**Kick-off: three-pole selective main circuit breaker for meter panels**

Installers want to replace the fuses ahead of the electricity meter with a selective main breaker that plugs onto the panel's busbars. It also serves as the main switch. We plan 100,000 a year.

**Electrical**
- 35 A, 230/400 V, 50 Hz, with up to 25 kA available at the bars. Loss at 35 A: 6 W a pole at most.
- A short circuit must be limited at once. If a breaker downstream clears it within 30 ms, supply must return by itself. If the fault stays, the pole must be off for good within 100 ms.
- Fast release between 5 and 6.25 times rated current (E curve). It holds 1.13 times rated current and trips at 1.45 times.
- No auxiliary supply.

**Switching**
- Each pole is switched separately, with one finger and 20 N at most.
- A pole must trip even if its handle is held.
- At least 5 mm of air between line and load when off.
- Lockable on or off with a 3 mm padlock, and sealable. It must not be possible to lock a pole off while a main contact is welded.

**Fit**
- Phase bars to DIN 43870: copper, 12 x 5 or 12 x 10 mm, at 40 mm centres. The neutral bar has the same section and lies 40 mm beyond the third.
- The panel gives 27 mm a pole: 81 mm wide, within 0.5 mm.
- Front to DIN 43880: 45 mm, within 0.5 mm, for a 46 mm cover window.
- At most 180 mm along the bars' pitch and 140 mm deep, with everything that moves. At most 1.2 kg.
- One outgoing wire a pole, up to 16 mm² (5.1 mm across), connected without tools.
- It pushes on by hand and comes off with a screwdriver. It is replaced whole, never opened.

Processes and suppliers are open.

The designer's answer:

**Limiting at once, tripping late**

The two halves of the short-circuit requirement pull against each other. A single contact that simply waits would let 25,000² x 0.04 s = 25 million A²s through. A 6 mm² copper lead melts at about 3 million, so waiting is out. An ordinary limiting breaker opens in time but stays open, and the house goes dark for a fault that the breaker downstream has already cleared.

So I give each pole two parallel branches behind one fixed contact. The main contact carries the load and is knocked open by a fast magnet. A bypass contact stays shut and feeds the fault through a resistor. At 0.9 ohm it passes 230 / 0.9 = 255 A, about 7 times rated: enough to trip the breaker downstream. The resistor is 18.5 turns of 1.3 mm FeCrAl wire at 7 mm radius, 0.81 m in all. For 40 ms it takes 255² x 0.9 x 0.04 = 2.3 kJ. Potted in a steatite case of about 11 cm³, that warms the block by about 100 K. A second bimetal has its foot in the same block and trips the pole if the fault stays.

Something must then close the main contact again. A plain return spring would close it onto a live fault. I use a second magnet, fed from the outlet: with a short there it gets no voltage, so it can't close. Its coil, 1,700 turns of 0.125 mm wire, has about 100 ohm, and a 25 ohm thermistor sits in series. That is 1.8 A and over 400 W, so it may live only for a moment. A bronze leaf contact, held shut by the open contact arm, lets go once the arm has passed dead centre on its way shut. If the arm fails to close, the thermistor saves the coil.

**An arm that stays where it is thrown**

The contact arm turns 18 degrees, and a compression spring takes it over centre at 13. Closed, the spring gives about 40 N on a 3.2 mm lever, so the tips, 27 mm from the pivot, press with 4.7 N.

The fast magnet has 11.5 turns of 2.5 mm wire around an 8 mm plunger. At 5.8 times rated, 203 A gives 2,330 ampere-turns across a 7 mm gap, about 0.42 T and a mean pull near 3 N. The plunger's spring holds it back with 3.1 N. The striker runs free for 4.3 mm to gather speed, then carries the arm to about 16 degrees.

The arc runs between a looped copper horn and a steel runner into 13 steel plates. They split it in 14, at nearly 30 V each: about 400 V against a mains peak of 325 V. Ten plates would give only about 310 V and could not force the current down. Two steatite liners narrow the way there to 6.3 mm. Ribs lead the gas to vents in the end wall, away from the operator.

**The hand and the trip**

The handle drives a link, a lever and a latch, which couples the lever to the carrier of the bypass contact. The crank rests 16 degrees past dead centre. Either bimetal pushes one trip bar, which lifts the latch; the carrier then flies open whatever the handle does. The carrier also throws the main arm open. If the main contact is welded, a dog on the carrier stops the lever, and the handle halts at about 65 of its 90 degrees. The locking bolt finds its notches only at 0 and 90.

For the finger force, the opening spring's 17 N acts 15 mm above the pivot: 260 Nmm. Over the link's 10 mm lever that is 26 N, and on a 6.5 mm crank at most 170 Nmm, or 8.5 N at a finger 20 mm out. The bypass contact's leaf, the handle's return spring and friction come on top.

**Three bars, one case**

Three different cases would each need their own pair of tools. I make one base and one cover with windows at all three bars, and shut most of the unused ones with small blanks. Each pole's jaws then stand at a different bar on the same 14 x 1 mm copper feeder.

Jaws that grip the bar's thickness would have to spread by 5 mm between the two bars. For a 0.8 mm strip with 15 mm legs that means about 1,700 MPa, which no copper alloy stands. Gripping the two narrow edges avoids this, since both bars are 12 mm wide. The jaws are beryllium copper.

The neutral end hooks under the fourth bar, where a sprung copper finger makes contact. At the other end a sprung latch snaps behind the first bar: its hook takes a bar 10 mm thick, and a fork sliding on it takes one 5 mm thick. A screwdriver pulls both back.

For the outgoing wire, a screw terminal would need a tool. A blue slider with a wire hole opens a steel clamp spring instead. The hole tapers from 6.3 to 5.9 mm, enough for a 5.1 mm conductor.

**Making 300,000 poles a year**

Shells, levers and sliders are injection moulded, nearly all in flame-retardant PA6-GF30. That asks for draft, even walls (1.6 mm sides, 2 mm floors), hollow feet, and openings that are notches at the seam. Bars, contacts, yokes, bimetals and leaves are stamped from strip of one thickness. Plungers and cores are cold-headed. Ceramics and contact tips are pressed and fired, with loose fits around the ceramics. Pins, rivets, thermistor, set screws and sleeving are bought.

Magnets, contacts, chute and resistor are built first. They go into the base from above, over the blanks, the long liner and the pivot pins, with the closing contact ahead of its magnet. Springs and mechanism follow, then handle, slider and nose cap. The middle pole closes over the bar latch. With the cover on, the set screw goes into the main bimetal through a slot, is adjusted and sealed. Two poles are stacked, the fork is pinned to the latch, and the third pole follows. Eight tubular rivets hold them, and the locking slide snaps into its three bolts.

**Check against the memo**

- Loss, 6 W: estimated at 5 W a pole, to be tested. The trip coil takes 2.1 W and the main bimetal about 2 W.
- 25 kA: to be tested; only a short-circuit test can prove this chamber.
- Return of supply after 30 ms, off within 100 ms: to be tested. I expect a delay of about 40 ms.
- Fast release: estimated at 5.8 times rated, to be tested. From about 4.4 times the striker may tap the arm, which falls shut again. The magnet's pull alone would not throw the arm; it needs the blow.
- 1.13 and 1.45 times: to be tested, with the set screw as adjustment.
- No auxiliary supply: met.
- Poles switched separately: met, with a handle each. Finger force, 20 N: 8.5 N plus leaf, return spring and friction, to be tested.
- Trips with the handle held: met by the latch's layout: with the lever held still, its slot leaves the carrier's dog room for the full 24 degrees.
- 5 mm when off: met, 5.6 mm between the arm's hub and the fast magnet's yoke. The main tips stand 7.6 mm apart.
- Padlock and seal: met, with eyes of 3.4 and 1.5 mm. Not lockable off with a welded main contact: met.
- Width: 81 mm nominal. Six shells add their errors, so the 0.5 mm is to be measured.
- Front: met, 45 mm, and 45.2 over a small pad.
- Length: met, 162 mm with the latch and its fork both right back. Depth: met, 126 mm with a handle in mid-swing.
- Mass: about 1,000 g by estimate, to be weighed.
- Both bar thicknesses: they fit. On a 5 mm bar the jaws bear on its rear corners only, and the neutral hook stands about 6 mm behind its bar, so the jaws and the finger hold that end; to be tested. A stiff outgoing wire can lift that end only until the hook catches the bar. The outer leg of the third bar's jaws, 91 of the 125 mm from latch to hook, then rises by 6.5 x 91 / 125 = 4.7 mm, and the latch's play adds 0.1. From about 5 mm its bent end starts to slide off the bar's front edge, so the grip and heating of these jaws are to be tested with that end lifted. If they fail, the neutral hook needs a sprung fork for the thin bar, as the latch has.
- 16 mm² without tools: the wire fits; the clamp's grip is to be tested.
- Push on by hand: six jaws at about 40 N with a friction of 0.3 make some 70 N, and their backing springs add to it; to be tested. Release by screwdriver: met, the latch draws back 3.5 mm and its hook reaches 2.8 mm behind the bar. Replace whole: met. A worn contact therefore costs the whole unit.
- 100,000 a year: the processes suit it; not costed.

One more trade-off: the closing leaf stands only about 4 mm open in service, so it isolates nothing.

Still open: the resistor block may reach 140 °C inside a plastic case. How hot the ribs that hold it become must be worked out before release; if that is too much for PA6-GF30, the shells need a more heat-resistant resin or the block a larger mass.

design.py (build123d, millimetres) builds the pieces and their assembly, and ends with product, the parts list, where each made piece names the folder of its shop programs. Its other words: bodies: what moves as one, the first standing still; joins: how the copies of a body hold; joints: a tree, each at 0 in the pose drawn; holds_by: the pair that keeps a setting, or hand, or load; flexible: thin and springy; stops: copies that meet at the end of a range; loops: pins that close a linkage; couples: gears, screws, belts and cables; followers: pushed along until they touch; springs: their two ends; order: each copy with the way it comes from, and how far; show: about six seconds of the product at work; set: formed after fitting; bends: pressed aside as the other moves; yearly: how many are made in a year; spec: the ratings, loads, sizes and flows of such a product; tools: tool points with their payload; harnesses: wires and cables with their ends, holds and runs, cut to length; fills: oil, gas, sand, potting or vacuum in a vessel, not drawn. Part 1 of 3:

FILE: design.py
"""Three-pole selective main circuit breaker, 35 A, for 40 mm busbars."""
from collections import namedtuple
from math import atan2, cos, degrees, dist, radians, sin, tan

from build123d import *


def polar(radius, angle, origin=(0, 0)):
    return origin[0] + radius * cos(radians(angle)), origin[1] + radius * sin(radians(angle))


def heading(a, b):
    return degrees(atan2(b[1] - a[1], b[0] - a[0]))


def shifted(point, by):
    return point[0] + by[0], point[1] + by[1]


# Case. x runs from the first busbar to the neutral bar, y from the bars to the front, z across a pole.
POLE, POLES = 27, 3
MID = POLE / 2
FLOOR, WALL, DRAFT, COVE = 2, 1.6, 0.6, 0.8
BAR_PITCH, BAR_WIDE = 40, 12  # DIN 43870 meter panel bars, 12 x 5 or 12 x 10
BARS = [n * BAR_PITCH for n in range(POLES)]
LEFT, RIGHT, TOE, BACK, SHOULDER, FRONT = -21, 111.3, -6.5, 11.7, 73, 102
NOSE_LEFT, NOSE_RIGHT = 17.5, 62.5  # DIN 43880 front, 45 high
END_FACE = [(88.8, 0.3), (95, -5), (99.5, TOE)]
END_WALL = [(106.3, TOE, 1.8), (106.3, 18), (105.7, 31), (RIGHT, 45)]
NEUTRAL_NOSE = [(120.6, TOE), (120.6, 0), (113.2, 0), (113.2, 11.5), (116.2, 11.5), (126.5, 24.7), (126.5, 37.5), (RIGHT, 45)]
NOSE_ROOM = [(111.6, -4.9), (111.6, 12.9), (115.4, 12.9), (124.9, 25.2), (124.9, 36.5), (RIGHT - WALL, 44)]
NOSE_SEAM, CAP_RIM, CAP_START, CAP_END = 6.9, 15.5, 93.5, 17.5
FOOT_HIGH, SILL = 6, 6.3
GUIDE_X, GUIDE_TOE, GUIDE_HIGH, GUIDE_ROUND = (-23, -7.3), -7.2, 8.8, 5.5
GROOVE_Y, GROOVE_FLOOR, LIP_HIGH, STOP_POCKET = (-5, -2), 6.6, 7.8, (-19.5, -10.5)
TROUGH_X, TROUGH_FLOOR, TROUGH_RIM = (-18, -10), 10.3, 11.1
LAP, LAP_HIGH = (1.2, 2.1), 5  # the base's lip, measured in from the outside, stands behind the cover's wall
SEAMS = [[(RIGHT, 46.2), (RIGHT, 61.2)], [(108, SHOULDER), (NOSE_RIGHT, SHOULDER), (NOSE_RIGHT, 91)],
         [(NOSE_LEFT, 99), (NOSE_LEFT, SHOULDER), (LEFT + 3, SHOULDER), (LEFT + 0.9, 50)], [(LEFT, 29), (LEFT, 12)]]
EXHAUST_Y, VENTS, VENT_PITCH = 28, 5, 4
STRIP_Z, PARTITION = (6.5, POLE - 6.5), [(LEFT + 2, EXHAUST_Y), (-5.3, EXHAUST_Y), (-5.3, 21.9), (93, 21.9)]
WINDOW_IN, WINDOW_NARROW, WINDOW_WIDE, WINDOW_OPEN = 4.8, 2.5, 6.5, 5.2
RIVET_D, TUBE_D, SOCKET_D, SINK = 3, 5.4, 7.8, 1
HANDLE, TERMINAL, END_RIVET, ARC_RIVET = (39.5, 97.5), (104.6, 55.7), (100.6, -0.7), (33.5, 25)
SOCKETS = [(-14, 35), (-0.5, 67.2), ARC_RIVET, (79.7, 68.4), (80.8, 38.5), END_RIVET]
RIVETS = [*SOCKETS, HANDLE, TERMINAL]
DIMPLES = [((7.6, 20), 7), ((31.5, 69), 4), ((100, 23), 7.5)]

# Mechanism, about the pivot pin; its pivots and the latch's nose are greased
PIVOT, PIN_D, PIN_LONG, PIN_Z, BOSS_D, JOURNAL_D = (33, 66), 3, 20, 2.8, 6.4, 5.4
ARM_Z, CARRIER_Z, LATCH_Z, LEVER_Z, LINK_Z = (12.5, 14.5), (16.5, 18.3), (18.5, 21), (21.2, 23.2), (23.4, 24.6)
ARM_SWING, CARRIER_SWING, LATCH_SWING, THROW, LOST_MOTION = 18, 24, 7, 90, 7
ARM_REACH, SPUR_REACH, SPUR_WIDE, STOP_ANGLE = 27, 22, 4, 108
DRUM_D, GRIP_ANGLE, GRIP_Z, STUD_D = 16, 45, (8, 19), 2.5
CRANK, EYE = polar(6.5, -99), polar(11, -12)  # the crank rests 16 degrees past dead centre
CRANK_AT, EYE_AT = shifted(CRANK, HANDLE), shifted(EYE, PIVOT)
LATCH_PIVOT, LATCH_SEAT, TAIL_R, TOOTH_R, TOOTH_FACE, LATCH_BITE = (8, 14), (5.4, 1.4), 14.4, 15.5, -1.8, 0.8
LATCH_AT, AXLE_D, AXLE_Z = shifted(LATCH_PIVOT, PIVOT), 3.5, 10.5
DOG_R, DOG_ANGLE, DOG_D = 9.3, 60, 3.5
TOGGLE_TAIL, TOGGLE_PIN_D, TOGGLE_PIN_LONG, DEAD_CENTRE = (9, 0), 2, 8, 13
TOGGLE_AT, ANCHOR = shifted(TOGGLE_TAIL, PIVOT), polar(23.5, DEAD_CENTRE, PIVOT)
TOGGLE_FROM, TOGGLE_TO = polar(TOGGLE_PIN_D / 2, heading(TOGGLE_AT, ANCHOR), TOGGLE_AT), polar(PIN_D / 2, heading(ANCHOR, TOGGLE_AT), ANCHOR)
ROCKER_D, REST_Y, OPENER_LONG, OPENER_Z = 2.4, 14.8, 11.2, 19.3
OPENER_FROM = polar(ROCKER_D / 2, 0, shifted(LATCH_SEAT, LATCH_AT))
OPENER_TO = shifted(OPENER_FROM, (OPENER_LONG, 0))
CURL_R, CURL_WIRE, CURL_PITCH, CURL_START, CURL_TURN, CURL_LEGS, CURL_Z = 4.9, 0.5, 0.6, 225, 1320, (10, 6), 2.5
TRIP_BAR_X, TRIP_BAR_Y, TRIP_BAR_Z, TRIP_TRAVEL, TRIP_FOOT = 50.6, (62.2, 65.2), (18, 22), 3, (82.1, 84.7)
TRIP_GUIDES = (61.5, TRIP_FOOT[0] - TRIP_TRAVEL - 0.15)
FLAG_AT, FLAG_R, FLAG_PEG, FLAG_SWING, PANE_WIDE, PANE_HIGH = (25.4, 94), 5, polar(22, 93), 63, 4, 6.5

# Magnets: the place of the yoke's face, and sizes measured back from it along the push
Magnet = namedtuple("Magnet", "x y long thick d sleeve core recess stroke seat end tip")
RELEASE = Magnet(x=25.8, y=55.5, long=38, thick=2, d=8, sleeve=9.4, core=14, recess=7, stroke=7, seat=30, end=42, tip=0.4)  # its striker runs free for 4.3
CLOSER = Magnet(x=50, y=54, long=26.5, thick=1.5, d=7, sleeve=9, core=8, recess=0, stroke=5, seat=22, end=27.3, tip=9)
YOKE_CORNER, SLEEVE_PLAY, SPIGOT_D, PRESS = 2.5, 0.2, 4.5, 0.08
POCKET_D, ROD_HEAD, PUSH_D, GATE_RELIEF = 3.8, 1.6, 2, 0.7
COIL_WIRE, COIL_R, COIL_PITCH, COIL_TURNS, COIL_SLANT, COIL_BEND, COIL_OUT, ENAMEL = 2.5, 6.05, 2.7, 11.5, 20, 3.8, 3.5, 0.02
COIL_X = RELEASE.x - RELEASE.thick - COIL_WIRE / 2 - COIL_PITCH * COIL_TURNS
TAIL_Y, TAIL_Z, TAIL_FOOT, SLEEVING_D, SLEEVING_LONG = 22.25, 4.3, 12, 4, 21
COIL_START = polar(COIL_R, COIL_SLANT - 90, (RELEASE.y, MID))
COIL_TAIL = [(TAIL_Y, TAIL_Z + TAIL_FOOT), (TAIL_Y, TAIL_Z), (COIL_START[0] - (COIL_START[1] - TAIL_Z) / tan(radians(COIL_SLANT)), TAIL_Z), COIL_START]
BOBBIN_D, BARREL_D, BOBBIN_LONG, FLANGE = 15.4, 10.9, 22.9, 2.2
TAG_D, TAG_Y, TAG_Z = 0.8, -5.5, (-10, -3)

# Bypass resistor, about the middle of its case
RESISTOR, RESISTOR_R, RESISTOR_WIRE, RESISTOR_PITCH, RESISTOR_TURNS, RESISTOR_BEND = (62.25, 33.6), 7, 1.3, 1.35, 18.5, 2
RESISTOR_END, RESISTOR_INLET, CASE_LONG, CASE_WIDE = RESISTOR_PITCH * RESISTOR_TURNS / 2, (-18.5, RESISTOR_R, 7.4), 30.5, 18.8

# Thermistor and arc chamber
THERMISTOR, THERMISTOR_D, THERMISTOR_HIGH, THERMISTOR_LEADS = (99.5, 26), 9, 5, (100, 20)
PLATES, PLATE_PITCH, PLATE_THICK, CHUTE, CHUTE_LONG, CHUTE_WIDE, CHEEK, LUGS = 13, 1.6, 0.8, (6.5, 34.85), 20, 21.5, 1.3, (-5.5, 5.5)
HORN_Z, LINER, LINER_PLAY, LINER_END = (MID - 3, MID + 3), 1.8, 0.15, 44
LINER_Z, CHUTE_MOUTH, CHAMBER_TOP = HORN_Z[0] - LINER_PLAY - LINER, CHUTE[0] + CHUTE_LONG / 2 + 0.2, 45.7

# Bent strips: centre line, thickness, inner radius and the heights of both edges
JAW_ROOT, JAW_LEAN = (BAR_WIDE / 2 + 0.9, 19.6), 4  # the jaws close to 11.2 on the 12 mm bar


def on_jaw(y, side, out=0):
    return side * (JAW_ROOT[0] + out - (JAW_ROOT[1] - y) * tan(radians(JAW_LEAN))), y


CLIP = dict(path=[(-10.2, 2), on_jaw(2, -1), on_jaw(JAW_ROOT[1], -1), JAW_ROOT, on_jaw(4.5, 1), (9.2, 4.5)], thick=0.8, radius=1.6, z=(-7, 7))
CLIP_NOTCH = (8, 4.2)
BACKING = dict(path=[on_jaw(4.6, -1, 0.6), on_jaw(19.8, -1, 0.6), (-14, 19.8)], thick=0.4, radius=2.4, z=(-3.8, 3.8))
FEEDER = dict(path=[(-17, 20.5), (88.3, 20.5)], thick=1, radius=1, z=STRIP_Z)
YOKE = dict(path=[(0.75 - CLOSER.long, 6.8), (0.75 - CLOSER.long, -8.75), (-0.75, -8.75), (-0.75, 3.8)], thick=CLOSER.thick, radius=0.8, z=(-7, 7))
RELEASE_YOKE = dict(path=[(1 - RELEASE.long, 7), (1 - RELEASE.long, -8.8), (-1, -8.8), (-1, 4.5)], thick=RELEASE.thick, radius=1, z=(-7, 7))  # its back is the upper arc runner
FIXED = dict(path=[(RELEASE.x + 0.6, RELEASE.y + 2.6), (RELEASE.x + 0.6, 33.5), (21.2, 33.5), (17.3, 45)], thick=1.2, radius=1.2, z=(HORN_Z[0], 23))
TIP, TIP_THICK, TIP_X, HORN_START = 4, 1, RELEASE.x + FIXED["thick"], 36.3
MAIN_TIP_WIDE, MAIN_TIP_LONG, MAIN_TIP_THICK = 5, 6, 1.5
HORN_X, BYPASS_X = TIP_X + 2 * MAIN_TIP_THICK + 0.6 - PIVOT[0], TIP_X + 2 * TIP_THICK + 0.2 - PIVOT[0]
ARC_HORN = dict(path=[(HORN_X, 3.5 - ARM_REACH), (HORN_X, -32.3), (3, -31.6)], thick=1.2, radius=1.2, z=(MID - MAIN_TIP_WIDE / 2, MID + MAIN_TIP_WIDE / 2))
RUNNER = dict(path=[(-2, 23.4), (25, 23.4), (34.3, 31.4), (45.6, 31.4), (45.6, 23.4), (87.5, 23.4)], thick=1.2, radius=1.2, z=STRIP_Z)
OUTLET = dict(path=[(78.5, 24.6), (89.5, 24.6), (89.5, 69.9), (99.1, 69.9)], thick=1.2, radius=1.2, z=(4, POLE - 4))
BIMETAL_X, SCREW_AT, SCREW_D, COLLAR = 85.5, (sum(TRIP_BAR_Y) / 2, 7), 2, 0.8
SCREW_LONG, KEY_HOLE, KEY_SLOT = 4, 3, 2.4
MAIN_BIMETAL = dict(path=[(79, 25.8), (BIMETAL_X + 0.6, 25.8), (BIMETAL_X + 0.6, 67.2)], thick=1.2, radius=1.5, z=(4, 10))
BYPASS_BIMETAL = dict(path=[(66, 28), (BIMETAL_X + 0.75, 28), (BIMETAL_X + 0.75, 64)], thick=1.5, radius=1.8, z=(20, 22))
BYPASS_LEAF = dict(path=[(2.85, -10.5), (2.85, -5.5), (-0.4, -5.5), (-0.4, -11.5), (BYPASS_X, 3.5 - ARM_REACH), (BYPASS_X, -2.5 - ARM_REACH)], thick=0.4, radius=1.2, z=(18.5, 23.3))
LEAF_FOOT, LEAF_LEAN, LEAF_WIDE, LEAF_GRIP, LEAF_REACH = (20.5, 67.3), 14, 2.2, 4, 19.8  # the leaf follows the closing arm past dead centre
LEAF_AT, LEAF_ROOT = Pos(*LEAF_FOOT) * Rot(0, 0, -LEAF_LEAN), polar(2, 90 - LEAF_LEAN, LEAF_FOOT)
CLOSING_LEAF = dict(path=[(LEAF_WIDE, LEAF_GRIP), (LEAF_WIDE, 0), (0, 0), (0, LEAF_REACH + TIP / 2)], thick=0.2, radius=0.6, z=(11, 17.8))
CLAMP = dict(path=[(90.35, 43), (90.35, 33.5), (101.5, 33.5), (109.5, 60.5), (100.5, 61.7), (96.3, 69.15)], thick=0.5, radius=2.8, z=(9.4, 24.4))  # 40 N on 16 mm2
DETENT = dict(path=[(-5, -2.9), (0, 0), (5, -2.9)], thick=0.15, radius=0.9, z=(4.6, 7.4))

# Sliders and neutral finger
SLIDER_AT, SLIDER_LONG, SLIDER_WIDE, SLIDER_HIGH, WIRE_HOLE, SLIDER_TRAVEL = (101.3, 66.2, 16.9), 20.5, 9, 15.8, 6.3, 8.5
SLIDER_NOTCH, SLIDER_GAP = OUTLET["path"][-1][0] + SLIDER_TRAVEL - SLIDER_AT[0], (1.8, 3.5, -3.6, 3.6)
SLIDER_FLOOR = SLIDER_AT[2] - SLIDER_HIGH / 2 - 0.15
FINGER_AT, FINGER_Z, FINGER_SWING, FINGER_SEAT = (104, 6), (7, 8.5), 26, (0.5, 11.3)
RETURN_LONG, CATCH_SEAT, CATCH_LONG, CATCH_TRAVEL, CATCH_SEAM = 9.5, (TROUGH_X[0], 5), 7, 3.5, 2.2
CATCH_END, RAIL_Z, HOOK_X, HOOK_RELIEF, HOOK_TOP, HOOK_HALF = -29.6, (4.3, MID - GROOVE_FLOOR - 0.2), (-6.4, -3.1), -5, 1.2, MID - LIP_HIGH - 0.2
FORK_BLOCK, FORK_Y, FORK_WEB, FORK_TRAVEL, PRY_SLOT, PRY_END = (-21.3, -18.1), 1.4, 1.5, 2.2, (-5.8, -4.2, -2.8, 2.8), -22
FORK_PIN_D, FORK_PIN_LONG, FORK_HEAD_D = 2.5, 10, 4.6
FORK_SEATS, PRONG_Y = (FORK_BLOCK[1] - FORK_PIN_LONG, FORK_BLOCK[0] - FORK_WEB), (0.9, 6.1)
LOCK_WIDE, LOCK_ROOF, LOCK_HIGH, LOCK_TRAVEL, LOCK_LEG, LOCK_SLOT = 5.5, 5.6, 7, 2.5, 2.4, 6
BOLT_Y, BOLT_NOSE, BOLT_X = (97.2, 100.2), 47.9, (51.3, 60.6)
LOCK_X = NOSE_RIGHT - LOCK_WIDE
RAIL_X, HASP_X, HASP_HIGH, EYES = (27.4, LOCK_X - LOCK_TRAVEL - 0.2), (34, 45), 12.4, ((37.7, 3.4), (42, 1.5))  # for a padlock and a seal wire
DETENT_AT = (54.8, BOLT_Y[0] + 0.45)
CAP_PEG = (119, 32)

# Coil springs: wire, outer diameter, active coils, free length, fitted length
SPRINGS = {"toggle": (1, 8.4, 5, 20.3, round(dist(TOGGLE_FROM, TOGGLE_TO), 1)), "opening": (0.75, 7.2, 9, 23.8, OPENER_LONG),
           "release": (0.4, 3.5, 28, 33, RELEASE.seat - RELEASE.core + RELEASE.recess), "core": (0.3, 3.5, 15, 19, CLOSER.seat - CLOSER.core),
           "return": (0.4, 4.2, 6, 13, RETURN_LONG), "catch": (0.5, 6, 3, 9.2, CATCH_LONG), "fork": (0.3, 3.4, 5, 6.8, FORK_SEATS[1] - FORK_SEATS[0])}


def shape(*corners):
    """A flat shape through its corners, (x, y) or (x, y, radius)."""
    with BuildSketch() as flat:
        Polygon(*[c[:2] for c in corners], align=None)
        for x, y, radius in [c for c in corners if len(c) == 3]:
            fillet(flat.vertices().sort_by_distance((x, y, 0))[0], radius)
    return flat.face()


def rect(x0, x1, y0, y1):
    return shape((x0, y0), (x1, y0), (x1, y1), (x0, y1))


def disc(centre, d):
    return Face(Wire.make_circle(d / 2, Plane((*centre, 0))))


def bar(a, b, wide):
    with BuildSketch() as flat:
        with Locations(Pos(*a) * Rot(0, 0, heading(a, b)) * Pos(dist(a, b) / 2, 0)):
            SlotCenterToCenter(dist(a, b), wide)
    return flat.face()


def bow(radius, start, end, wide):
    with BuildSketch() as flat:
        SlotArc(Edge.make_circle(radius, start_angle=start, end_angle=end), wide)
    return flat.face()


def band(path, near, far):
    """The area between two lines that run on the left of a path at these distances."""
    ways = [heading(a, b) for a, b in zip(path, path[1:])]
    turns = [(a, ((b - a + 180) % 360 - 180) / 2) for a, b in zip([ways[0], *ways], [*ways, ways[-1]])]
    side = lambda off: [polar(off / cos(radians(half)), way + half + 90, at) for at, (way, half) in zip(path, turns)]
    return shape(*side(near), *side(far)[::-1])


def pad(shapes, start, end, slope=DRAFT, mode=Mode.ADD, plane=Plane.XY, true_at=None):
    """Extrudes flat shapes from one height to another; they narrow on the way by the draft."""
    way, solids = plane.z_dir * (1 if end > start else -1), []
    neutral = Plane(plane.offset(start if true_at is None else true_at).origin, z_dir=way)
    for flat in shapes if isinstance(shapes, list) else [shapes]:
        solid = Solid.extrude(plane.offset(start) * flat, way * abs(end - start))
        solids.append(solid.draft([f for f in solid.faces() if abs(f.normal_at().dot(way)) < 0.5], neutral, slope) if slope else solid)
    add(solids, mode=mode)


def pocket(shapes, start, end, slope=DRAFT, plane=Plane.XY):
    pad(shapes, start, end, slope, Mode.SUBTRACT, plane)


def rib(shapes, top):
    """Ribs and posts that stand on a shell's floor, with their sizes at the top."""
    pad(shapes, FLOOR - 0.5, top, true_at=top)


def strip(path, thick, radius, z):
    with BuildSketch() as edge:
        with BuildLine():
            FilletPolyline(*path, radius=radius + thick / 2)
        trace(line_width=thick)
    pad(edge.face(), *z, 0)


def cove(path, off):
    """Rounds the root of a wall whose face lies this far on the left of a path."""
    corner, runs = rect(-0.2, COVE, -0.2, COVE).cut(disc((COVE, COVE), 2 * COVE + 0.04)).face(), []
    for a, b in zip(path, path[1:]):
        way = heading(a, b)
        across = Plane((*polar(off, way + 90, a), FLOOR), (*polar(1, way + 90), 0), (*polar(1, way), 0))
        runs.append(Solid.extrude(across * corner, across.z_dir * dist(a, b)))
    add(runs)


def hollow(flat, start, floor):
    """A drafted pocket with rounded corners at its floor."""
    with BuildPart(mode=Mode.PRIVATE) as room:
        pad(flat, start, floor)
        fillet(room.edges().filter_by_position(Axis.Z, floor - 0.01, floor + 0.01), COVE)
    add(room.part, mode=Mode.SUBTRACT)


def spring_seat(at, d, z):
    """A channel for the end of a coil spring that leaves it toward -x at this height."""
    place, r = Pos(*at) * Rot(0, 0, 180), d / 2 + 0.4
    side = [(0, r), (1.6, r), (1.6, r + 1.1), (-1.2, r + 1.1)]
    rib(place * shape(*[(x, -y) for x, y in side[::-1]], *side), z + d / 2)
    rib(place * rect(-0.5, 1.6, -0.5, 0.5), z - d / 2 - 0.2)


def outside(end):
    return shape((LEFT, 8.2), (-7.3, 8.2), (-7.3, BACK), (90.3, BACK), (90.3, 2.8), (87.8, 2.8), *END_FACE, *end, (RIGHT, SHOULDER, 0.8),
                 (NOSE_RIGHT, SHOULDER), (NOSE_RIGHT, FRONT, 0.8), (NOSE_LEFT, FRONT, 0.8), (NOSE_LEFT, SHOULDER), (LEFT + 3, SHOULDER, 1.5), (LEFT, 40))


def inside(end):
    back, shoulder, front = BACK + WALL, SHOULDER - WALL, FRONT - WALL
    return shape((LEFT + WALL, 9.8), (-8.9, 9.8), (-8.9, back), (91.9, back), (91.9, -0.2), (95.8, -3.6), (99.8, TOE + WALL), *end, (RIGHT - WALL, shoulder),
                 (NOSE_RIGHT - WALL, shoulder), (NOSE_RIGHT - WALL, front), (NOSE_LEFT + WALL, front), (NOSE_LEFT + WALL, shoulder), (LEFT + 3 + WALL, shoulder), (LEFT + WALL, 40))


def windows():
    """The back wall's windows as (bar, side, width): two for each pole's jaws."""
    return list(zip([b for b in BARS for _ in "lr"], (-1, 1) * POLES, (WINDOW_NARROW, WINDOW_WIDE, WINDOW_WIDE, WINDOW_WIDE, WINDOW_OPEN, WINDOW_NARROW)))


def cap_zone():
    return shape((CAP_START, -10), (130, -10), (130, 45.5), (104, 45.5), (104, 12), (CAP_START, 12))


def guide_foot():
    """The bar latch's rail runs in its groove, behind a lip; the latch's spring lies in its trough."""
    (left, right), (seat, mouth), lip = GUIDE_X, TROUGH_X, PRONG_Y[0] - 0.2
    with BuildPart() as foot:
        pad(shape((left, GUIDE_TOE, 1), (right, GUIDE_TOE, 3), (right, 6), (LEFT, 6), (LEFT, 0.3), (left, 0.3)), 0.4, GUIDE_HIGH + 1)
        pad(shape((left - 0.1, -1), (0, -1), (0, GUIDE_HIGH), (left - 0.1, GUIDE_HIGH, GUIDE_ROUND)), -7, 8, 0, Mode.INTERSECT, Plane.XZ)
        for y0, y1, floor in ((*GROOVE_Y, GROOVE_FLOOR), (GROOVE_Y[1], lip, LIP_HIGH), (lip, 7, SILL)):
            pocket(rect(left - 1, 0, y0, y1), GUIDE_HIGH, floor, 0)
        pocket(rect(*STOP_POCKET, *GROOVE_Y), GROOVE_FLOOR, FLOOR + 2, 0)  # for the latch's stop
        pad(rect(LEFT, right, 5.6, 9), 0, TROUGH_FLOOR)
        pad(shape((seat, lip, 0.5), (mouth, lip, 0.8), (mouth, 6), (seat, 6)), 4, TROUGH_RIM, true_at=TROUGH_RIM)
        pocket(rect(seat - 1, seat + 2.3, TROUGH_RIM - 2.3, MID).cut(disc((seat + 2.3, TROUGH_RIM - 2.3), 4.8)).face(), 0, -3.9, 0, Plane.XZ)
        pocket(rect(seat - 1, mouth - 1, 2.7, 6.5), TROUGH_RIM, TROUGH_FLOOR, 0)
        pocket(rect(seat + 1, mouth - 1.8, 2.7, 7.8), TROUGH_FLOOR, SILL)
        pad(shape((3.9, 4), (9, 4), (9, 11.6), (3.9, 11.6, 1.2)), seat - 1.3, seat, 0, plane=Plane.YZ)
    return foot.part


def brace():
    """Stands between the back wall and the feeder bar"""
    root, tip = (0, 13), (0, 19.85)
    with BuildPart() as post:
        rib(band([root, tip], -0.8, 0.8), MID)
        cove([root, tip, root], 0.9)
    return post.part


def seats():
    """Ribs of both shells that hold the current path"""
    with BuildPart() as ribs:
        rest, lug = STRIP_Z[0] - 0.05, LINER_Z - 0.05
        rib(rect(-9.5, 89, 14.9, 16.1), SILL)
        rib([rect(88.5, 89.7, 13, 22), rect(68.5, 69.7, 13, 19.4), rect(68.5, 71.4, 17.3, 18.5)], MID)
        add([Pos(x, 0) * brace() for x in (15.5, 24, 54, 62)])
        rib([rect(x - 0.5, x + 0.5, 19, 23.9) for x in (20, 58, 82)] + [rect(-5, 15, 22, 23.9), rect(-4, 23, CHAMBER_TOP + 0.1, CHAMBER_TOP + 1.3)], rest)
        rib(Pos(CHUTE_MOUTH, 0) * shape((0, 24.15), (7, 24.15), (7, 26.5), (1.2, 26.5), (1.2, 38), (0, 38)), lug)
        rib(Pos(CHUTE[0] - CHUTE_LONG / 2, 0) * rect(-1.4, -0.2, 38.5, 44), FLOOR + 2.5)
        for x0, x1, y, thick in ((19.7, 21.3, CHAMBER_TOP, RELEASE.thick), (CLOSER.x + 6, CLOSER.x + 20, 44.5, CLOSER.thick)):
            rib(rect(x0, x1, y - 1.3, y + thick + 1.2), lug)
            pocket(rect(x0 - 0.2, x1 + 0.2, y - 0.1, y + thick + 0.1), lug, rest, 0)
        for x, y, side in ((RELEASE.x - RELEASE.long, RELEASE.y, -1), (CLOSER.x, CLOSER.y, -1), (CLOSER.x + CLOSER.long, CLOSER.y, 1)):
            rib(rect(x + 0.1 * side, x + 1.3 * side, y - 6.5, y - 4.5), lug)
        rib(Pos(CLOSER.x + CLOSER.end, CLOSER.y) * rect(0.05, 1.25, -3, 3), MID)
        for seat in [Pos(OUTLET["path"][1][0], y) for y in (46.5, 57)]:
            rib(seat * rect(-1.8, 1.9, -1.5, 1.5), OUTLET["z"][0] + 2.5)
            pocket(seat * rect(-0.7, 0.7, -2, 2), OUTLET["z"][0] + 2.5, OUTLET["z"][0] - 0.05, 0)
        case_end, case_floor = CASE_LONG / 2 + 0.25, MID - CASE_WIDE / 2 - 0.1
        rib([Pos(*RESISTOR) * rect(s * 9, s * (case_end + 0.6), -0.3, 0.9) for s in (1, -1)], case_floor)
        rib([Pos(*RESISTOR) * rect(s * 10, s * 11.2, -8, 8) for s in (1, -1)], case_floor)
        rib([Pos(*RESISTOR) * rect(s * case_end, s * (case_end + 1.2), -0.8, 1.4) for s in (1, -1)], case_floor + 2)
        rib(rect(BOLT_X[0] - 2, NOSE_RIGHT - 1, BOLT_Y[0] - 3, BOLT_Y[0] - 0.2), DETENT["z"][0] - 0.1)
        rib([rect(x, x + 1.2, BOLT_Y[0] - 1, FRONT - 1) for x in (BOLT_X[0] + 0.3, BOLT_X[1] - 4)], FLOOR + COVE + 0.1)
    return ribs.part


def half_shell(end, end_room):
    """What base and cover share, lying on its flank."""
    with BuildPart() as shell:
        pad(outside(end), 0, MID)
        hollow(inside(end_room), MID, FLOOR)
        for x in (BAR_PITCH / 2, 1.5 * BAR_PITCH):  # hollow feet between the bars, each with its sloping rib
            side = [(12, 0, 2.8), (13.4, 6), (13.7, BACK + 0.8)]
            pad(Pos(x, 0) * shape(*side, *[(-p[0], *p[1:]) for p in side[::-1]]), 0, FOOT_HIGH)
            hollow(Pos(x, 0) * shape((10.9, 1.4, 1.5), (12.3, BACK), (-12.3, BACK), (-10.9, 1.4, 1.5)), FOOT_HIGH, FLOOR)
            pad(rect(x - 0.95, x + 0.95, 0.15, BACK + 0.8), 1, 11.4)
            pocket(shape((-1, 7.8), (8.6, 11.5), (-1, 11.5)), x - 2, x + 2, 0, Plane.YZ)
        pad(shape((86.4, BACK + 0.8), (86.6, 6), (88.2, 2.2), (91, 2.2), (91, BACK + 0.8)), 0, FOOT_HIGH)
        pocket(rect(87.9, 90.3, 6.3, BACK), FOOT_HIGH, FLOOR)
        pad([rect(x + 0.2, x + 1.6, BACK - 0.25, BACK + 0.8) for x in BARS], 0, MID)  # beads that lie on the bars

        add(guide_foot())
        pocket(rect(GUIDE_X[0], GUIDE_X[1] + 1, PRONG_Y[0] - 0.2, PRONG_Y[1] + 0.2), 0, 4)

        pocket([rect(b + s * WINDOW_IN, b + s * (WINDOW_IN + w), BACK - 0.02, 14) for b, s, w in windows()], MID, SILL)
        pocket([Pos(LEFT, EXHAUST_Y + n * VENT_PITCH) * rect(-1, 4, 2.5, 4.5) for n in range(VENTS)], MID, 4)  # gas vents
        pocket(rect(LOCK_X - LOCK_TRAVEL - 0.1, LOCK_X + LOCK_LEG + 0.1, FRONT - 3, FRONT + 1), MID, MID - LOCK_SLOT / 2 - 0.9, 0)
        pad(rect(NOSE_RIGHT - 1, NOSE_RIGHT + 0.2, 91.5, FRONT - 1), 0, MID)

        add(seats())
        pocket([disc(at, 5.5) for at in RIVETS] + [disc(*dimple) for dimple in DIMPLES], 0, SINK, 0)
        pocket(rect(52, 69, 2.5, 18), 0, 0.3, 0)
    return shell.part


def slider_notch():
    return rect(RIGHT - 3, RIGHT + 1, SLIDER_AT[1] - SLIDER_WIDE / 2 - 0.25, SLIDER_AT[1] + SLIDER_WIDE / 2 + 0.25)


def hasp():
    return shape((HASP_X[0], LOCK_ROOF), (HASP_X[1], LOCK_ROOF), (HASP_X[1], HASP_HIGH, 2), (HASP_X[0], HASP_HIGH, 2))


def tube_web(play):
    """Joins the tube of the rivet under the arc runner to the partition."""
    return Pos(*ARC_RIVET) * rect(-2.2 - play, 2.2 + play, -3.2, 0)


def base_posts():
    """Posts, guides and stops that only the base has"""
    with BuildPart() as posts:
        rib(disc(polar(CURL_R + 1.45, CURL_START, polar(8.5, CURL_START + 90, HANDLE)), 2.4), 5)
        rib(Pos(RELEASE.x, RELEASE.y) * rect(0.1, 1.3, -6.5, -4.5), FIXED["z"][0] - 0.1)
        rib(Pos(RELEASE.x - RELEASE.end, RELEASE.y) * rect(-1.7, -0.08, -3, 3), MID + 2)
        rib([Pos(COIL_X, TAIL_Y + COIL_BEND + SLEEVING_LONG) * rect(1.45 * s, 2.8 * s, 0.1, 1.4) for s in (1, -1)], STRIP_Z[0] - 0.05)
        rib([rect(x, x + 1.2, 34, 44) for x in (28, LINER_END - 0.8)], LINER_Z - 0.05)
        rib(rect(LINER_END + 0.3, LINER_END + 1.5, 37, 44), LINER_Z + LINER)
        cradle, r = Pos(*ANCHOR) * Rot(0, 0, DEAD_CENTRE + 2), SPRINGS["toggle"][1] / 2
        rib([cradle * rect(-3.1, 0.6, s * (r + 0.4), s * (r + 1.7)) for s in (1, -1)], MID + r)
        rib([cradle * rect(-1.4, 0, -r - 1, r + 1), bar(ANCHOR, (NOSE_RIGHT - 1, SHOULDER - 1), 1.4)], MID - r - 0.2)
        spring_seat(OPENER_TO, SPRINGS["opening"][1], OPENER_Z)
        rib(rect(OPENER_TO[0] + 0.8, NOSE_RIGHT - WALL, OPENER_TO[1] - 5, OPENER_TO[1] + 5), MID + LAP_HIGH)
        spring_seat(shifted(shifted(FINGER_AT, FINGER_SEAT), (RETURN_LONG, 0)), SPRINGS["return"][1], sum(FINGER_Z) / 2)
        rib([rect(x - 1.2, x, TRIP_BAR_Y[0] + 1.2, SHOULDER - WALL) for x in TRIP_GUIDES], TRIP_BAR_Z[0] - 0.1)
        rib([rect(x - 1.5, x + 0.3, TRIP_BAR_Y[1] + 0.25, TRIP_BAR_Y[1] + 2) for x in TRIP_GUIDES], TRIP_BAR_Z[1])
        rib(LEAF_AT * rect(0.05, LEAF_WIDE - 0.05, 0.8, LEAF_GRIP), CLOSING_LEAF["z"][1])
        rib(disc(FLAG_AT, PANE_WIDE), LEVER_Z[0] - 0.1)
        pad(disc(FLAG_AT, STUD_D), LEVER_Z[0] - 0.1, LEVER_Z[1], 0)
        rib(Pos(*DETENT_AT) * shape((-6.6, -4.2), (6.7, -4.2), (6.7, -1), (5.4, -1), (5.4, -3), (-5.4, -3), (-5.4, -1), (-6.6, -1)), DETENT["z"][1])
        rib([rect(96, RIGHT - 1, 61, 62.4), rect(OUTLET["path"][-1][0] + 0.5, RIGHT - 1, 69.4, SHOULDER - 1)], SLIDER_FLOOR)
        rib([disc(FINGER_AT, 4.4), disc(CAP_PEG, 5.4)], NOSE_SEAM)
        pad(disc(FINGER_AT, 3), NOSE_SEAM, NOSE_SEAM + 2.9, 0)
    return posts.part


def make_base():
    with BuildPart() as base:
        add(half_shell(NEUTRAL_NOSE, NOSE_ROOM))
        pocket(cap_zone(), MID, NOSE_SEAM)
        pocket(disc((116.8, -3.2), 4.4), NOSE_SEAM, FLOOR)
        pocket(slider_notch(), MID, SLIDER_FLOOR)
        pocket(disc(HANDLE, DRUM_D + 0.6), MID, FLOOR)

        # Lips, tubes, bosses and partition
        for path, off in (*[(seam, LAP[1] + 0.15) for seam in SEAMS], (PARTITION, 0.77), (PARTITION[::-1], 0.77)):
            cove(path, off)
        rib([band(seam, *LAP) for seam in SEAMS] + [Pos(*SOCKETS[1]) * rect(-2, 2, 0, 4.2)], MID + LAP_HIGH)
        pocket(rect(RIGHT - 3, RIGHT + 1, SCREW_AT[0] - KEY_SLOT / 2, SCREW_AT[0] + KEY_SLOT / 2), SLIDER_FLOOR, SCREW_AT[1] - KEY_SLOT / 2)  # for the set screw's key
        pad([rect(*RAIL_X, FRONT - 1, FRONT + LOCK_HIGH), Pos(0, FRONT) * hasp()], 0, FLOOR, 0)
        pocket([disc((x, FRONT + LOCK_HIGH + d / 2), d) for x, d in EYES], 0, FLOOR, 0)
        rib([disc(at, TUBE_D) for at in (*SOCKETS, HANDLE)] + [tube_web(0)], POLE - FLOOR)
        rib([disc(TERMINAL, SOCKET_D), rect(TERMINAL[0], RIGHT - 1, TERMINAL[1] - 2.5, TERMINAL[1] + 2.5)], SLIDER_FLOOR)
        pad(disc(TERMINAL, TUBE_D + 0.2), SLIDER_FLOOR, FLOOR, mode=Mode.SUBTRACT, true_at=FLOOR)
        for at, top in ((PIVOT, ARM_Z[0] - 0.1), (ANCHOR, MID - SPRINGS["toggle"][1] / 2 - 0.2)):
            rib(disc(at, BOSS_D), top)
        stop = [polar(SPUR_WIDE / 2 + back, STOP_ANGLE + 90, polar(9, STOP_ANGLE, PIVOT)) for back in (1.5, 3)]
        rib(bar(*stop, 2.9), CARRIER_Z[1])
        rib([bar(stop[1], (NOSE_LEFT + 1.8, SHOULDER - 1.6), 2.4), LEAF_AT * rect(-1, LEAF_WIDE + 0.6, 1.5, 5)], CLOSING_LEAF["z"][0])
        rib(band(PARTITION, -0.55, 0.55), POLE - FLOOR - 0.1)  # shuts the line side off from the load side and the arc's gas
        pad(Pos(COIL_X, EXHAUST_Y) * rect(-SLEEVING_D / 2, SLEEVING_D / 2, -2, 2), POLE, FLOOR, mode=Mode.SUBTRACT, true_at=FLOOR)
        add(base_posts())
        pocket([disc(at, PIN_D + 0.05) for at in (PIVOT, ANCHOR)], ARM_Z[0], PIN_Z, 0)
        rim = FLOOR + THERMISTOR_HIGH - 1  # the thermistor's pocket, with a slot for each lead
        rib(disc(THERMISTOR, THERMISTOR_D + 2.8), rim)
        pocket([disc(THERMISTOR, THERMISTOR_D + 0.4), *[Pos(*THERMISTOR) * Rot(0, 0, way) * rect(0, 6.5, -1.3, 1.3) for way in THERMISTOR_LEADS]], rim, FLOOR)
        pocket(disc(CAP_PEG, 3), NOSE_SEAM, FLOOR, 0)
        pad([disc(at, RIVET_D + 0.2) for at in RIVETS], POLE, 0, mode=Mode.SUBTRACT, true_at=SINK)
    return base.part


def make_cover():
    with BuildPart() as cover:
        add(half_shell(END_WALL, [(p[0] - WALL, max(p[1], TOE + WALL)) for p in END_WALL]))
        pocket(rect(CAP_START, 110, -10, CAP_END), MID, POLE - CAP_RIM, 0)
        pad(shape(*[shifted(p, (-0.2, -0.3)) for p in END_FACE], (104.5, TOE - 0.3), (104.5, TOE + 1), (99.7, TOE + 1), (95.5, -4), (89.4, 1.2)), 0, 5.7)
        pocket(slider_notch(), MID, FLOOR)
        pocket(disc(HANDLE, DRUM_D + 0.6), MID, POLE - LINK_Z[0])
        pocket(Pos(FLAG_AT[0], FRONT) * rect(-PANE_WIDE / 2, PANE_WIDE / 2, -3, 1), MID, MID - PANE_HIGH)  # for the flag window

        # Rebates, collars and hold-downs
        for seam in SEAMS:
            longer = [polar(0.5, heading(seam[1], seam[0]), seam[0]), *seam[1:-1], polar(0.5, heading(*seam[-2:]), seam[-1])]
            pocket(band(longer, LAP[0] - 0.15, LAP[1]), MID, MID - LAP_HIGH - 0.2)
        pad([disc(at, SOCKET_D) for at in SOCKETS] + [band(PARTITION, -1.7, 1.7)], FLOOR, FLOOR + 2, 0)
        pocket([disc(at, TUBE_D + 0.2) for at in SOCKETS] + [band(PARTITION, -0.7, 0.7), tube_web(0.15)], MID, FLOOR, 0)
        rib(Pos(COIL_X, EXHAUST_Y) * rect(-4, 4, 1, 2), POLE - TAIL_Z - SLEEVING_D / 2 - 0.1)  # laps the partition's slot
        rib([Pos(*THERMISTOR) * Rot(0, 0, turn) * rect(-2.5, 2.5, -0.55, 0.55) for turn in (45, -45)], POLE - FLOOR - THERMISTOR_HIGH - 0.2)  # keeps the thermistor in its pocket
        rib(disc(ANCHOR, BOSS_D), MID - SPRINGS["toggle"][1] / 2 - 0.2)  # holds the toggle spring down, and its pin
        pocket(disc(ANCHOR, PIN_D + 0.1), MID, POLE - PIN_Z - PIN_LONG - 0.4, 0)
        rib(disc(TERMINAL, TUBE_D), POLE - FLOOR)  # its joint lies at the far flank, away from the clamp spring
        pad([disc(PIVOT, JOURNAL_D + 3), disc(FLAG_AT, PANE_WIDE)], FLOOR, POLE - LINK_Z[0], 0)
        pocket(disc(PIVOT, JOURNAL_D + 0.15), POLE - LINK_Z[0], FLOOR, 0)
        rib([rect(x - 1.2, x, TRIP_BAR_Y[0] - 1, TRIP_BAR_Y[1]) for x in TRIP_GUIDES], POLE - TRIP_BAR_Z[1] - 0.1)
        rib([rect(x - 1.5, x + 0.3, TRIP_BAR_Y[0] - 1.7, TRIP_BAR_Y[0] - 0.15) for x in TRIP_GUIDES], POLE - TRIP_BAR_Z[0] - 1)
        rib(rect(OPENER_TO[0] - 2, NOSE_RIGHT - 1, OPENER_TO[1] - 0.6, OPENER_TO[1] + 0.6), POLE - OPENER_Z - SPRINGS["opening"][1] / 2 - 0.2)
        rib(LEAF_AT * rect(-0.5, LEAF_WIDE + 0.5, -0.5, 1), POLE - CLOSING_LEAF["z"][1] - 0.1)
        pad([disc(at, RIVET_D + 0.2) for at in RIVETS], POLE, 0, mode=Mode.SUBTRACT, true_at=SINK)
        mirror(about=Plane.XY.offset(MID), mode=Mode.REPLACE)
    return cover.part


def make_nose_cap():
    start = CAP_START + 0.15
    corner = [(start, -3.8), *END_FACE[1:]]
    with BuildPart() as cap:
        pad(shape(*corner, *NEUTRAL_NOSE[:-1], (RIGHT - 0.2, 45), (108.6, 45), (104.4, 34), (104.4, 11.5), (start, 11.5)), MID, NOSE_SEAM)
        hollow(shape((90, 1.4), (95.8, -3.6), (99.8, TOE + WALL), *NOSE_ROOM[:-1], (RIGHT - 0.8, 43.6), (RIGHT - 2, 47), (90, 47)), NOSE_SEAM, MID - 1.6)
        pad(shape(*corner, END_WALL[0], (106.3, CAP_END - 0.1), (104.7, CAP_END - 0.1), (104.7, TOE + WALL), (99.8, TOE + WALL), (95.8, -3.6), (start, -1.7)), MID, CAP_RIM, 0)
        slot_end = 5.9
        pocket(shape((115.4, -8), (122, -8), (122, slot_end), (110, slot_end), (110, -2.7), (115.4, -4.6)), NOSE_SEAM, FINGER_Z[1] + 0.2, 0)
        pocket(shape((113, -3.6), (115.5, -4.4), (119, -4.4), (119, -1.6), (113, -1.6)), FINGER_Z[1] + 0.2, MID - 1.9, 0)
        pad(disc(FINGER_AT, 5.4), MID - 1.6, FINGER_Z[1] + 0.5, 0)
        pocket(disc(FINGER_AT, 3.1), FINGER_Z[1], MID - 1.6, 0)
        pad(disc(CAP_PEG, 2.9), MID - 1.6, NOSE_SEAM - 2.5, 0.5)
        pocket(disc(END_RIVET, TUBE_D + 0.5), MID - 1.6, MID, 0)
    return cap.part


def make_blank(wide):
    """Shuts a window that this pole's jaws don't use."""
    with BuildPart() as blank:
        pad(rect(-wide / 2 - 0.9, wide / 2 + 0.9, -10, 10), -WALL - 1.45, -WALL - 0.15, 0, plane=Plane.XZ)
        pad(rect(0.15 - wide / 2, wide / 2 - 0.15, SILL + 0.1 - MID, MID - SILL - 0.1), -WALL - 0.15, -0.2, 0, plane=Plane.XZ)
        pad(rect(0.5 - wide / 2, 2 - wide / 2, SILL + 0.3 - MID, MID - SILL - 0.3), -0.2, 0.15, 0, plane=Plane.XZ)
    return blank.part


def make_wide_blank():
    return make_blank(WINDOW_WIDE)


def make_narrow_blank():
    return make_blank(WINDOW_NARROW)


def make_flag_window():
    """Straddles the front wall"""
    x, z = PANE_WIDE / 2 - 0.1, PANE_HIGH / 2 - 0.05
    with BuildPart() as pane:
        pad(rect(-x, x, -WALL - 0.5, 0.5), 0, z)
        pad([rect(-x - 1.3, x + 1.3, y, y + 1.1) for y in (0, -WALL - 1.2)], 0, z + 1.1)
        mirror(about=Plane.XY)
    return pane.part


def make_flag():
    """The carrier swings its red blade behind the window when on, and away when off or tripped"""
    way = heading(FLAG_AT, shifted(FLAG_PEG, PIVOT))
    with BuildPart() as flag:
        pad([disc((0, 0), 2 * FLAG_R - 0.2), Rot(0, 0, way) * rect(0, 9.6, -2.6, 2.6)], *LEVER_Z, 0)
        pad(bow(FLAG_R - 0.8, 65, 115, 1.3), LEVER_Z[0], MID)
        pocket([disc((0, 0), STUD_D + 0.2), bar(polar(6.8, way), polar(11, way), STUD_D + 0.5)], *LEVER_Z, 0)
    return flag.part


def make_bar_latch():
    """Its hook catches a bar 10 thick, the fork's prongs one 5 thick. Heights are measured toward -y."""
    part, lug, (back, tip), rail = CATCH_SEAM, CATCH_SEAT[0] + CATCH_LONG, HOOK_X, -GROOVE_Y[0] - 0.2
    ear = [(-21.8, RAIL_Z[1]), (-23, RAIL_Z[1]), (-23, 8.6), (-28, 8.6, 3.5), (CATCH_END, 3.5)]
    plan = [(-22.5, RAIL_Z[1]), (HOOK_RELIEF, RAIL_Z[1], 1.1), (HOOK_RELIEF, HOOK_HALF), (tip, HOOK_HALF, 1.8)]
    both = lambda side: shape(*side, *[(p[0], -p[1], *p[2:]) for p in side[::-1]])
    with BuildPart() as latch:
        pad(shape((-22.5, -rail), (-7, -rail, 2.5), (tip - 0.1, 0.1, 2), (tip - 0.1, HOOK_TOP), (back, HOOK_TOP), (back, -part), (-22.5, -part)), -MID, MID, 0)
        pad(both(plan), -HOOK_TOP, rail, 0, Mode.INTERSECT, Plane.XZ)
        pocket([rect(back, tip, s * HOOK_HALF, s * MID) for s in (1, -1)], -HOOK_TOP, part, 0, Plane.XZ)  # the hook's ends pass between the lips
        pocket(both([(-23, RAIL_Z[0]), (back, RAIL_Z[0], 0.8)]), part, rail, 0, Plane.XZ)
        pad([rect(STOP_POCKET[0] + CATCH_TRAVEL, STOP_POCKET[1], s * RAIL_Z[1], s * (RAIL_Z[1] + 1.4)) for s in (1, -1)], part, rail, 0, plane=Plane.XZ)  # stops
        pad(both(ear), part, 4.2, 0, plane=Plane.XZ)
        pocket([disc((-26.3, z), 2) for z in (-6.1, 6.1)], part, 4.2, 0, Plane.XZ)
        pad([rect(-27.5, -20.5, -4.4, 4.4), rect(-21, -12, -2.3, 2.3)], part, 7, plane=Plane.XZ)
        fillet(latch.edges().filter_by(Axis.Z).group_by(Axis.Y)[0].sort_by(Axis.X)[-1], 1)
        pocket(rect(-20, -13.6, -1, 1), 7, 4.2, 0, Plane.XZ)
        pocket(rect(*PRY_SLOT), CATCH_END, PRY_END, 0, Plane.YZ)  # for a screwdriver
        pad(rect(lug, back + 0.3, -1.7, 1.7), part - 0.8, -7.8, plane=Plane.XZ, true_at=-CATCH_SEAT[1])  # the spring's lug
        pocket(shape((back - 0.4, HOOK_TOP), (0, HOOK_TOP), (0, 8), (lug + 1, 8)), -2, 2, 0)
        pad(rect(*FORK_BLOCK, -2.7, 2.7), part, -3.7, plane=Plane.XZ, true_at=-FORK_Y)
        pocket(disc((FORK_Y, 0), FORK_PIN_D), FORK_BLOCK[0] - 1, FORK_BLOCK[1] + 1, 0, Plane.YZ)
    return latch.part


def make_latch_fork():
    """Slides on the latch's pin, which is sunk in its hub with the spring: a bar 10 thick holds it back, and the latch still shuts fully."""
    root, head, seat = FORK_BLOCK[0], *FORK_SEATS
    with BuildPart() as fork:
        pad(rect(*PRONG_Y, -12.6, 12.6), root - 2, root, 0, plane=Plane.YZ)
        pad([rect(*PRONG_Y, 9.7 * s, 12.6 * s) for s in (1, -1)], root, -4, plane=Plane.YZ)
        pocket(shape((-7.2, 0), (-3.9, 4.6), (-3, 4.6), (-3, 0)), -13, 13, 0)
        pad(shape((0.2 - CATCH_SEAM, -3.5, 1), (4.9, -3.5, 2.5), (4.9, 3.5, 2.5), (0.2 - CATCH_SEAM, 3.5, 1)), root, CATCH_END, plane=Plane.YZ)
        for d, floor in ((FORK_HEAD_D + 0.3, head + FORK_TRAVEL), (SPRINGS["fork"][1] + 0.25, seat), (FORK_PIN_D + 0.2, root)):
            pocket(disc((FORK_Y, 0), d), CATCH_END, floor, 0, Plane.YZ)
    return fork.part


def make_terminal_slider():
    """Pushed in, it opens the clamp to 6.4, for a 16 mm2 conductor of 5.1; its two cheeks run under the terminal bar."""
    half, notch = SLIDER_WIDE / 2, SLIDER_NOTCH
    plan = shape((0, -half, 1.5), (SLIDER_LONG, -half, 0.8), (SLIDER_LONG, half, 0.8), (notch, half), (notch, 3), (0, 3, 0.5))
    with BuildPart() as slider:
        for side in (1, -1):
            pad(plan, 0, side * SLIDER_HIGH / 2)
            hollow(rect(11.7, SLIDER_LONG - 1.5, 1.4 - half, half - 1.4), side * SLIDER_HIGH / 2, side * 4.5)
            hollow(rect(1.6, 6, 1.6 - half, 1.4), side * SLIDER_HIGH / 2, side * 5)
        pocket(rect(7.5, 10.4, 1.4 - half, half - 1.4), SLIDER_HIGH / 2, 4.5)
        pad(rect(6.6, 8.25, -1, 2.8), -SLIDER_HIGH / 2, -SLIDER_HIGH / 2 - 1.5, 0)
        pocket(rect(8.4, 10.6, 1.4 - half, half - 1.4), -SLIDER_HIGH / 2, -4.5)
        pocket(disc((0, 0), WIRE_HOLE), SLIDER_LONG, -1, plane=Plane.YZ)
        pocket(rect(*SLIDER_GAP), 0, notch + 0.1, plane=Plane.YZ)
    return slider.part

def make_lock_slide():
    """Its legs snap into the three bolts. Two tongues run on the bases' rails and keep it square; locked, their eyes line up"""
    long, roof, barb = POLES * POLE, LOCK_ROOF, BOLT_Y[0] - FRONT - 0.1
    with BuildPart() as legs:
        pad(shape((roof, 1.3), (roof, 2.75), (barb, 2.87), (barb - 2.1, 2.5), (barb - 2.1, 1.6)), 0, LOCK_LEG, 0, plane=Plane.YZ)
        pad(shape((barb, 2), (barb, 3.7), (barb - 0.4, 3.7), (barb - 2.1, 2.5)), 0.35, LOCK_LEG - 0.35, 0, plane=Plane.YZ)
        pad(rect(0, LOCK_LEG, 0, 5), -roof, 2.1 - barb, mode=Mode.INTERSECT, plane=Plane.XZ)
        mirror(about=Plane.XY)
    with BuildPart() as lock:
        pad(rect(0, LOCK_WIDE, 0.2, long - 0.2), -roof, -LOCK_HIGH, 0, plane=Plane.XZ)
        walls = [rect(LOCK_WIDE - 1.2, LOCK_WIDE, 0.2, long - 0.2), rect(0, LOCK_WIDE, 0.2, 1.5), rect(0, LOCK_WIDE, long - 1.5, long - 0.2)]
        walls += [rect(0, 1.2, n * POLE + 18.6, min(n * POLE + 35.4, long - 0.2)) for n in range(POLES)]
        pad(walls, -roof, -0.1, plane=Plane.XZ)
        for z in [n * POLE for n in range(1, POLES)]:
            end, locked = RAIL_X[0] - LOCK_X - 0.2, Pos(LOCK_TRAVEL - LOCK_X, z)
            pad(shape((end - 3, z - 7.2, 2), (0, z - 7.2), (0, z + 7.2), (end - 3, z + 7.2, 2)), -roof, -LOCK_HIGH, 0, plane=Plane.XZ)
            pad(rect(end - 2, end - 0.6, z - 4, z + 4), -roof, -0.1, plane=Plane.XZ)
            pad(locked * rect(*HASP_X, -2.4, -0.1), -LOCK_HIGH, -HASP_HIGH, plane=Plane.XZ)
            pocket(rect(end, 0, z - 0.1, z + FLOOR + 0.1), -roof, -LOCK_HIGH, 0, Plane.XZ)
            for x, d in EYES:
                pocket(locked * rect(x - d / 2, x + d / 2, -2.7, 0.5), -roof, -LOCK_HIGH - d, plane=Plane.XZ)
        for z in [n * POLE for n in range(POLES)]:
            add(Pos(0, 0, z + MID) * legs.part)
            window = [(-1, 2.75), (LOCK_LEG, 2.75), (LOCK_LEG, 1.9), (LOCK_LEG + 1, 1.9), (LOCK_LEG + 1, 4.6), (-1, 4.6)]
            pocket([shape(*[(x, z + MID + s * off) for x, off in window]) for s in (1, -1)], -LOCK_HIGH, -roof, 0, Plane.XZ)
    return lock.part


def make_lock_bolt():
    """Runs under the front wall, and enters a notch in the handle, on or off"""
    with BuildPart() as bolt:
        pad([rect(*BOLT_X, FLOOR + COVE + 0.3, POLE - FLOOR - COVE - 0.3), rect(BOLT_NOSE, BOLT_X[1], 9, 17)], -BOLT_Y[0], -BOLT_Y[1], 0, plane=Plane.XZ)
        pocket(rect(LOCK_X - 0.15, LOCK_X + LOCK_LEG + 0.1, MID - LOCK_SLOT / 2, MID + LOCK_SLOT / 2), -BOLT_Y[0], -BOLT_Y[1], 0, Plane.XZ)
        top = DETENT["z"][1] + 0.3
        pocket([Pos(DETENT_AT[0] + x, BOLT_Y[0]) * shape((-1, 0), (1, 0), (0, 0.5)) for x in (0, LOCK_TRAVEL)], 0, top, 0)  # for the detent spring
        pad(rect(*BOLT_X, top, top + 1.2), -BOLT_Y[0], 2 - BOLT_Y[0], 0, plane=Plane.XZ)
    return bolt.part


def make_handle():
    """Turns on a rivet tube; its crank stud drives the link"""
    low, part, top, r = FLOOR + 0.2, GRIP_Z[1], LEVER_Z[1], DRUM_D / 2
    with BuildPart() as handle:
        pad(disc((0, 0), DRUM_D), part, low)
        pad(disc((0, 0), DRUM_D), part, top)
        pad(Rot(0, 0, GRIP_ANGLE) * shape((7, -1.8), (12, -1.8, 12), (21.8, 0.9, 1), (20.8, 4.4, 1), (11.5, 1.8, 8), (7, 1.8)), part, GRIP_Z[0])
        core = disc((0, 0), DRUM_D - 3).cut(disc((0, 0), 8.4)).face()
        pocket(core, low, part - 1.6)
        pocket(core, top, part)
        pad(disc(CRANK, 3.6), part, top)
        pad(disc(CRANK, STUD_D), top, LINK_Z[1] + 0.2, 0)
        pocket(disc((0, 0), TUBE_D + 0.7), low, part)
        pocket(disc((0, 0), TUBE_D + 0.4), top, part)
        pocket([Rot(0, 0, -turn) * rect(5, r + 1, BOLT_Y[0] - HANDLE[1] - 0.4, BOLT_Y[1] - HANDLE[1] + 0.4) for turn in (0, THROW)], low, part - 1.6)
        abut = Rot(0, 0, CURL_START - CURL_TURN)
        pocket(abut * shape((CURL_R + CURL_WIRE / 2, -2), (CURL_R + CURL_WIRE / 2, -9), (-9, -9), (-9, 2), (-5.3, 1.2), (-4, -3.6), (0, -5.4)), low, low + 2.9, 0)
    return handle.part


def make_handle_spring():
    """Throws the handle to off after a trip"""
    rise, end = CURL_PITCH * CURL_TURN / 360, CURL_START - CURL_TURN
    with BuildPart() as spring:
        pad(disc((0, 0), 2 * CURL_R + CURL_WIRE + 0.02), -CURL_WIRE / 2 - 0.01, rise + CURL_WIRE / 2 + 0.01, 0)
        pocket(disc((0, 0), 2 * CURL_R - CURL_WIRE - 0.02), -1, rise + 1, 0)
        for angle, way, z, long in ((CURL_START, 90, 0, CURL_LEGS[0]), (end, -90, rise, CURL_LEGS[1])):
            pad(disc((0, 0), CURL_WIRE), 0, long, 0, plane=Plane((*polar(CURL_R, angle), z), z_dir=(*polar(1, angle + way), 0)))
    return spring.part


def make_link():
    """Joins the handle's crank to the drive lever"""
    ends = [(0, 0), (dist(CRANK_AT, EYE_AT), 0)]
    with BuildPart() as link:
        pad(bar(*ends, 5.8), 0, LINK_Z[1] - LINK_Z[0], 0)
        pocket([disc(end, STUD_D + 0.1) for end in ends], 0, 2, 0)
    return link.part
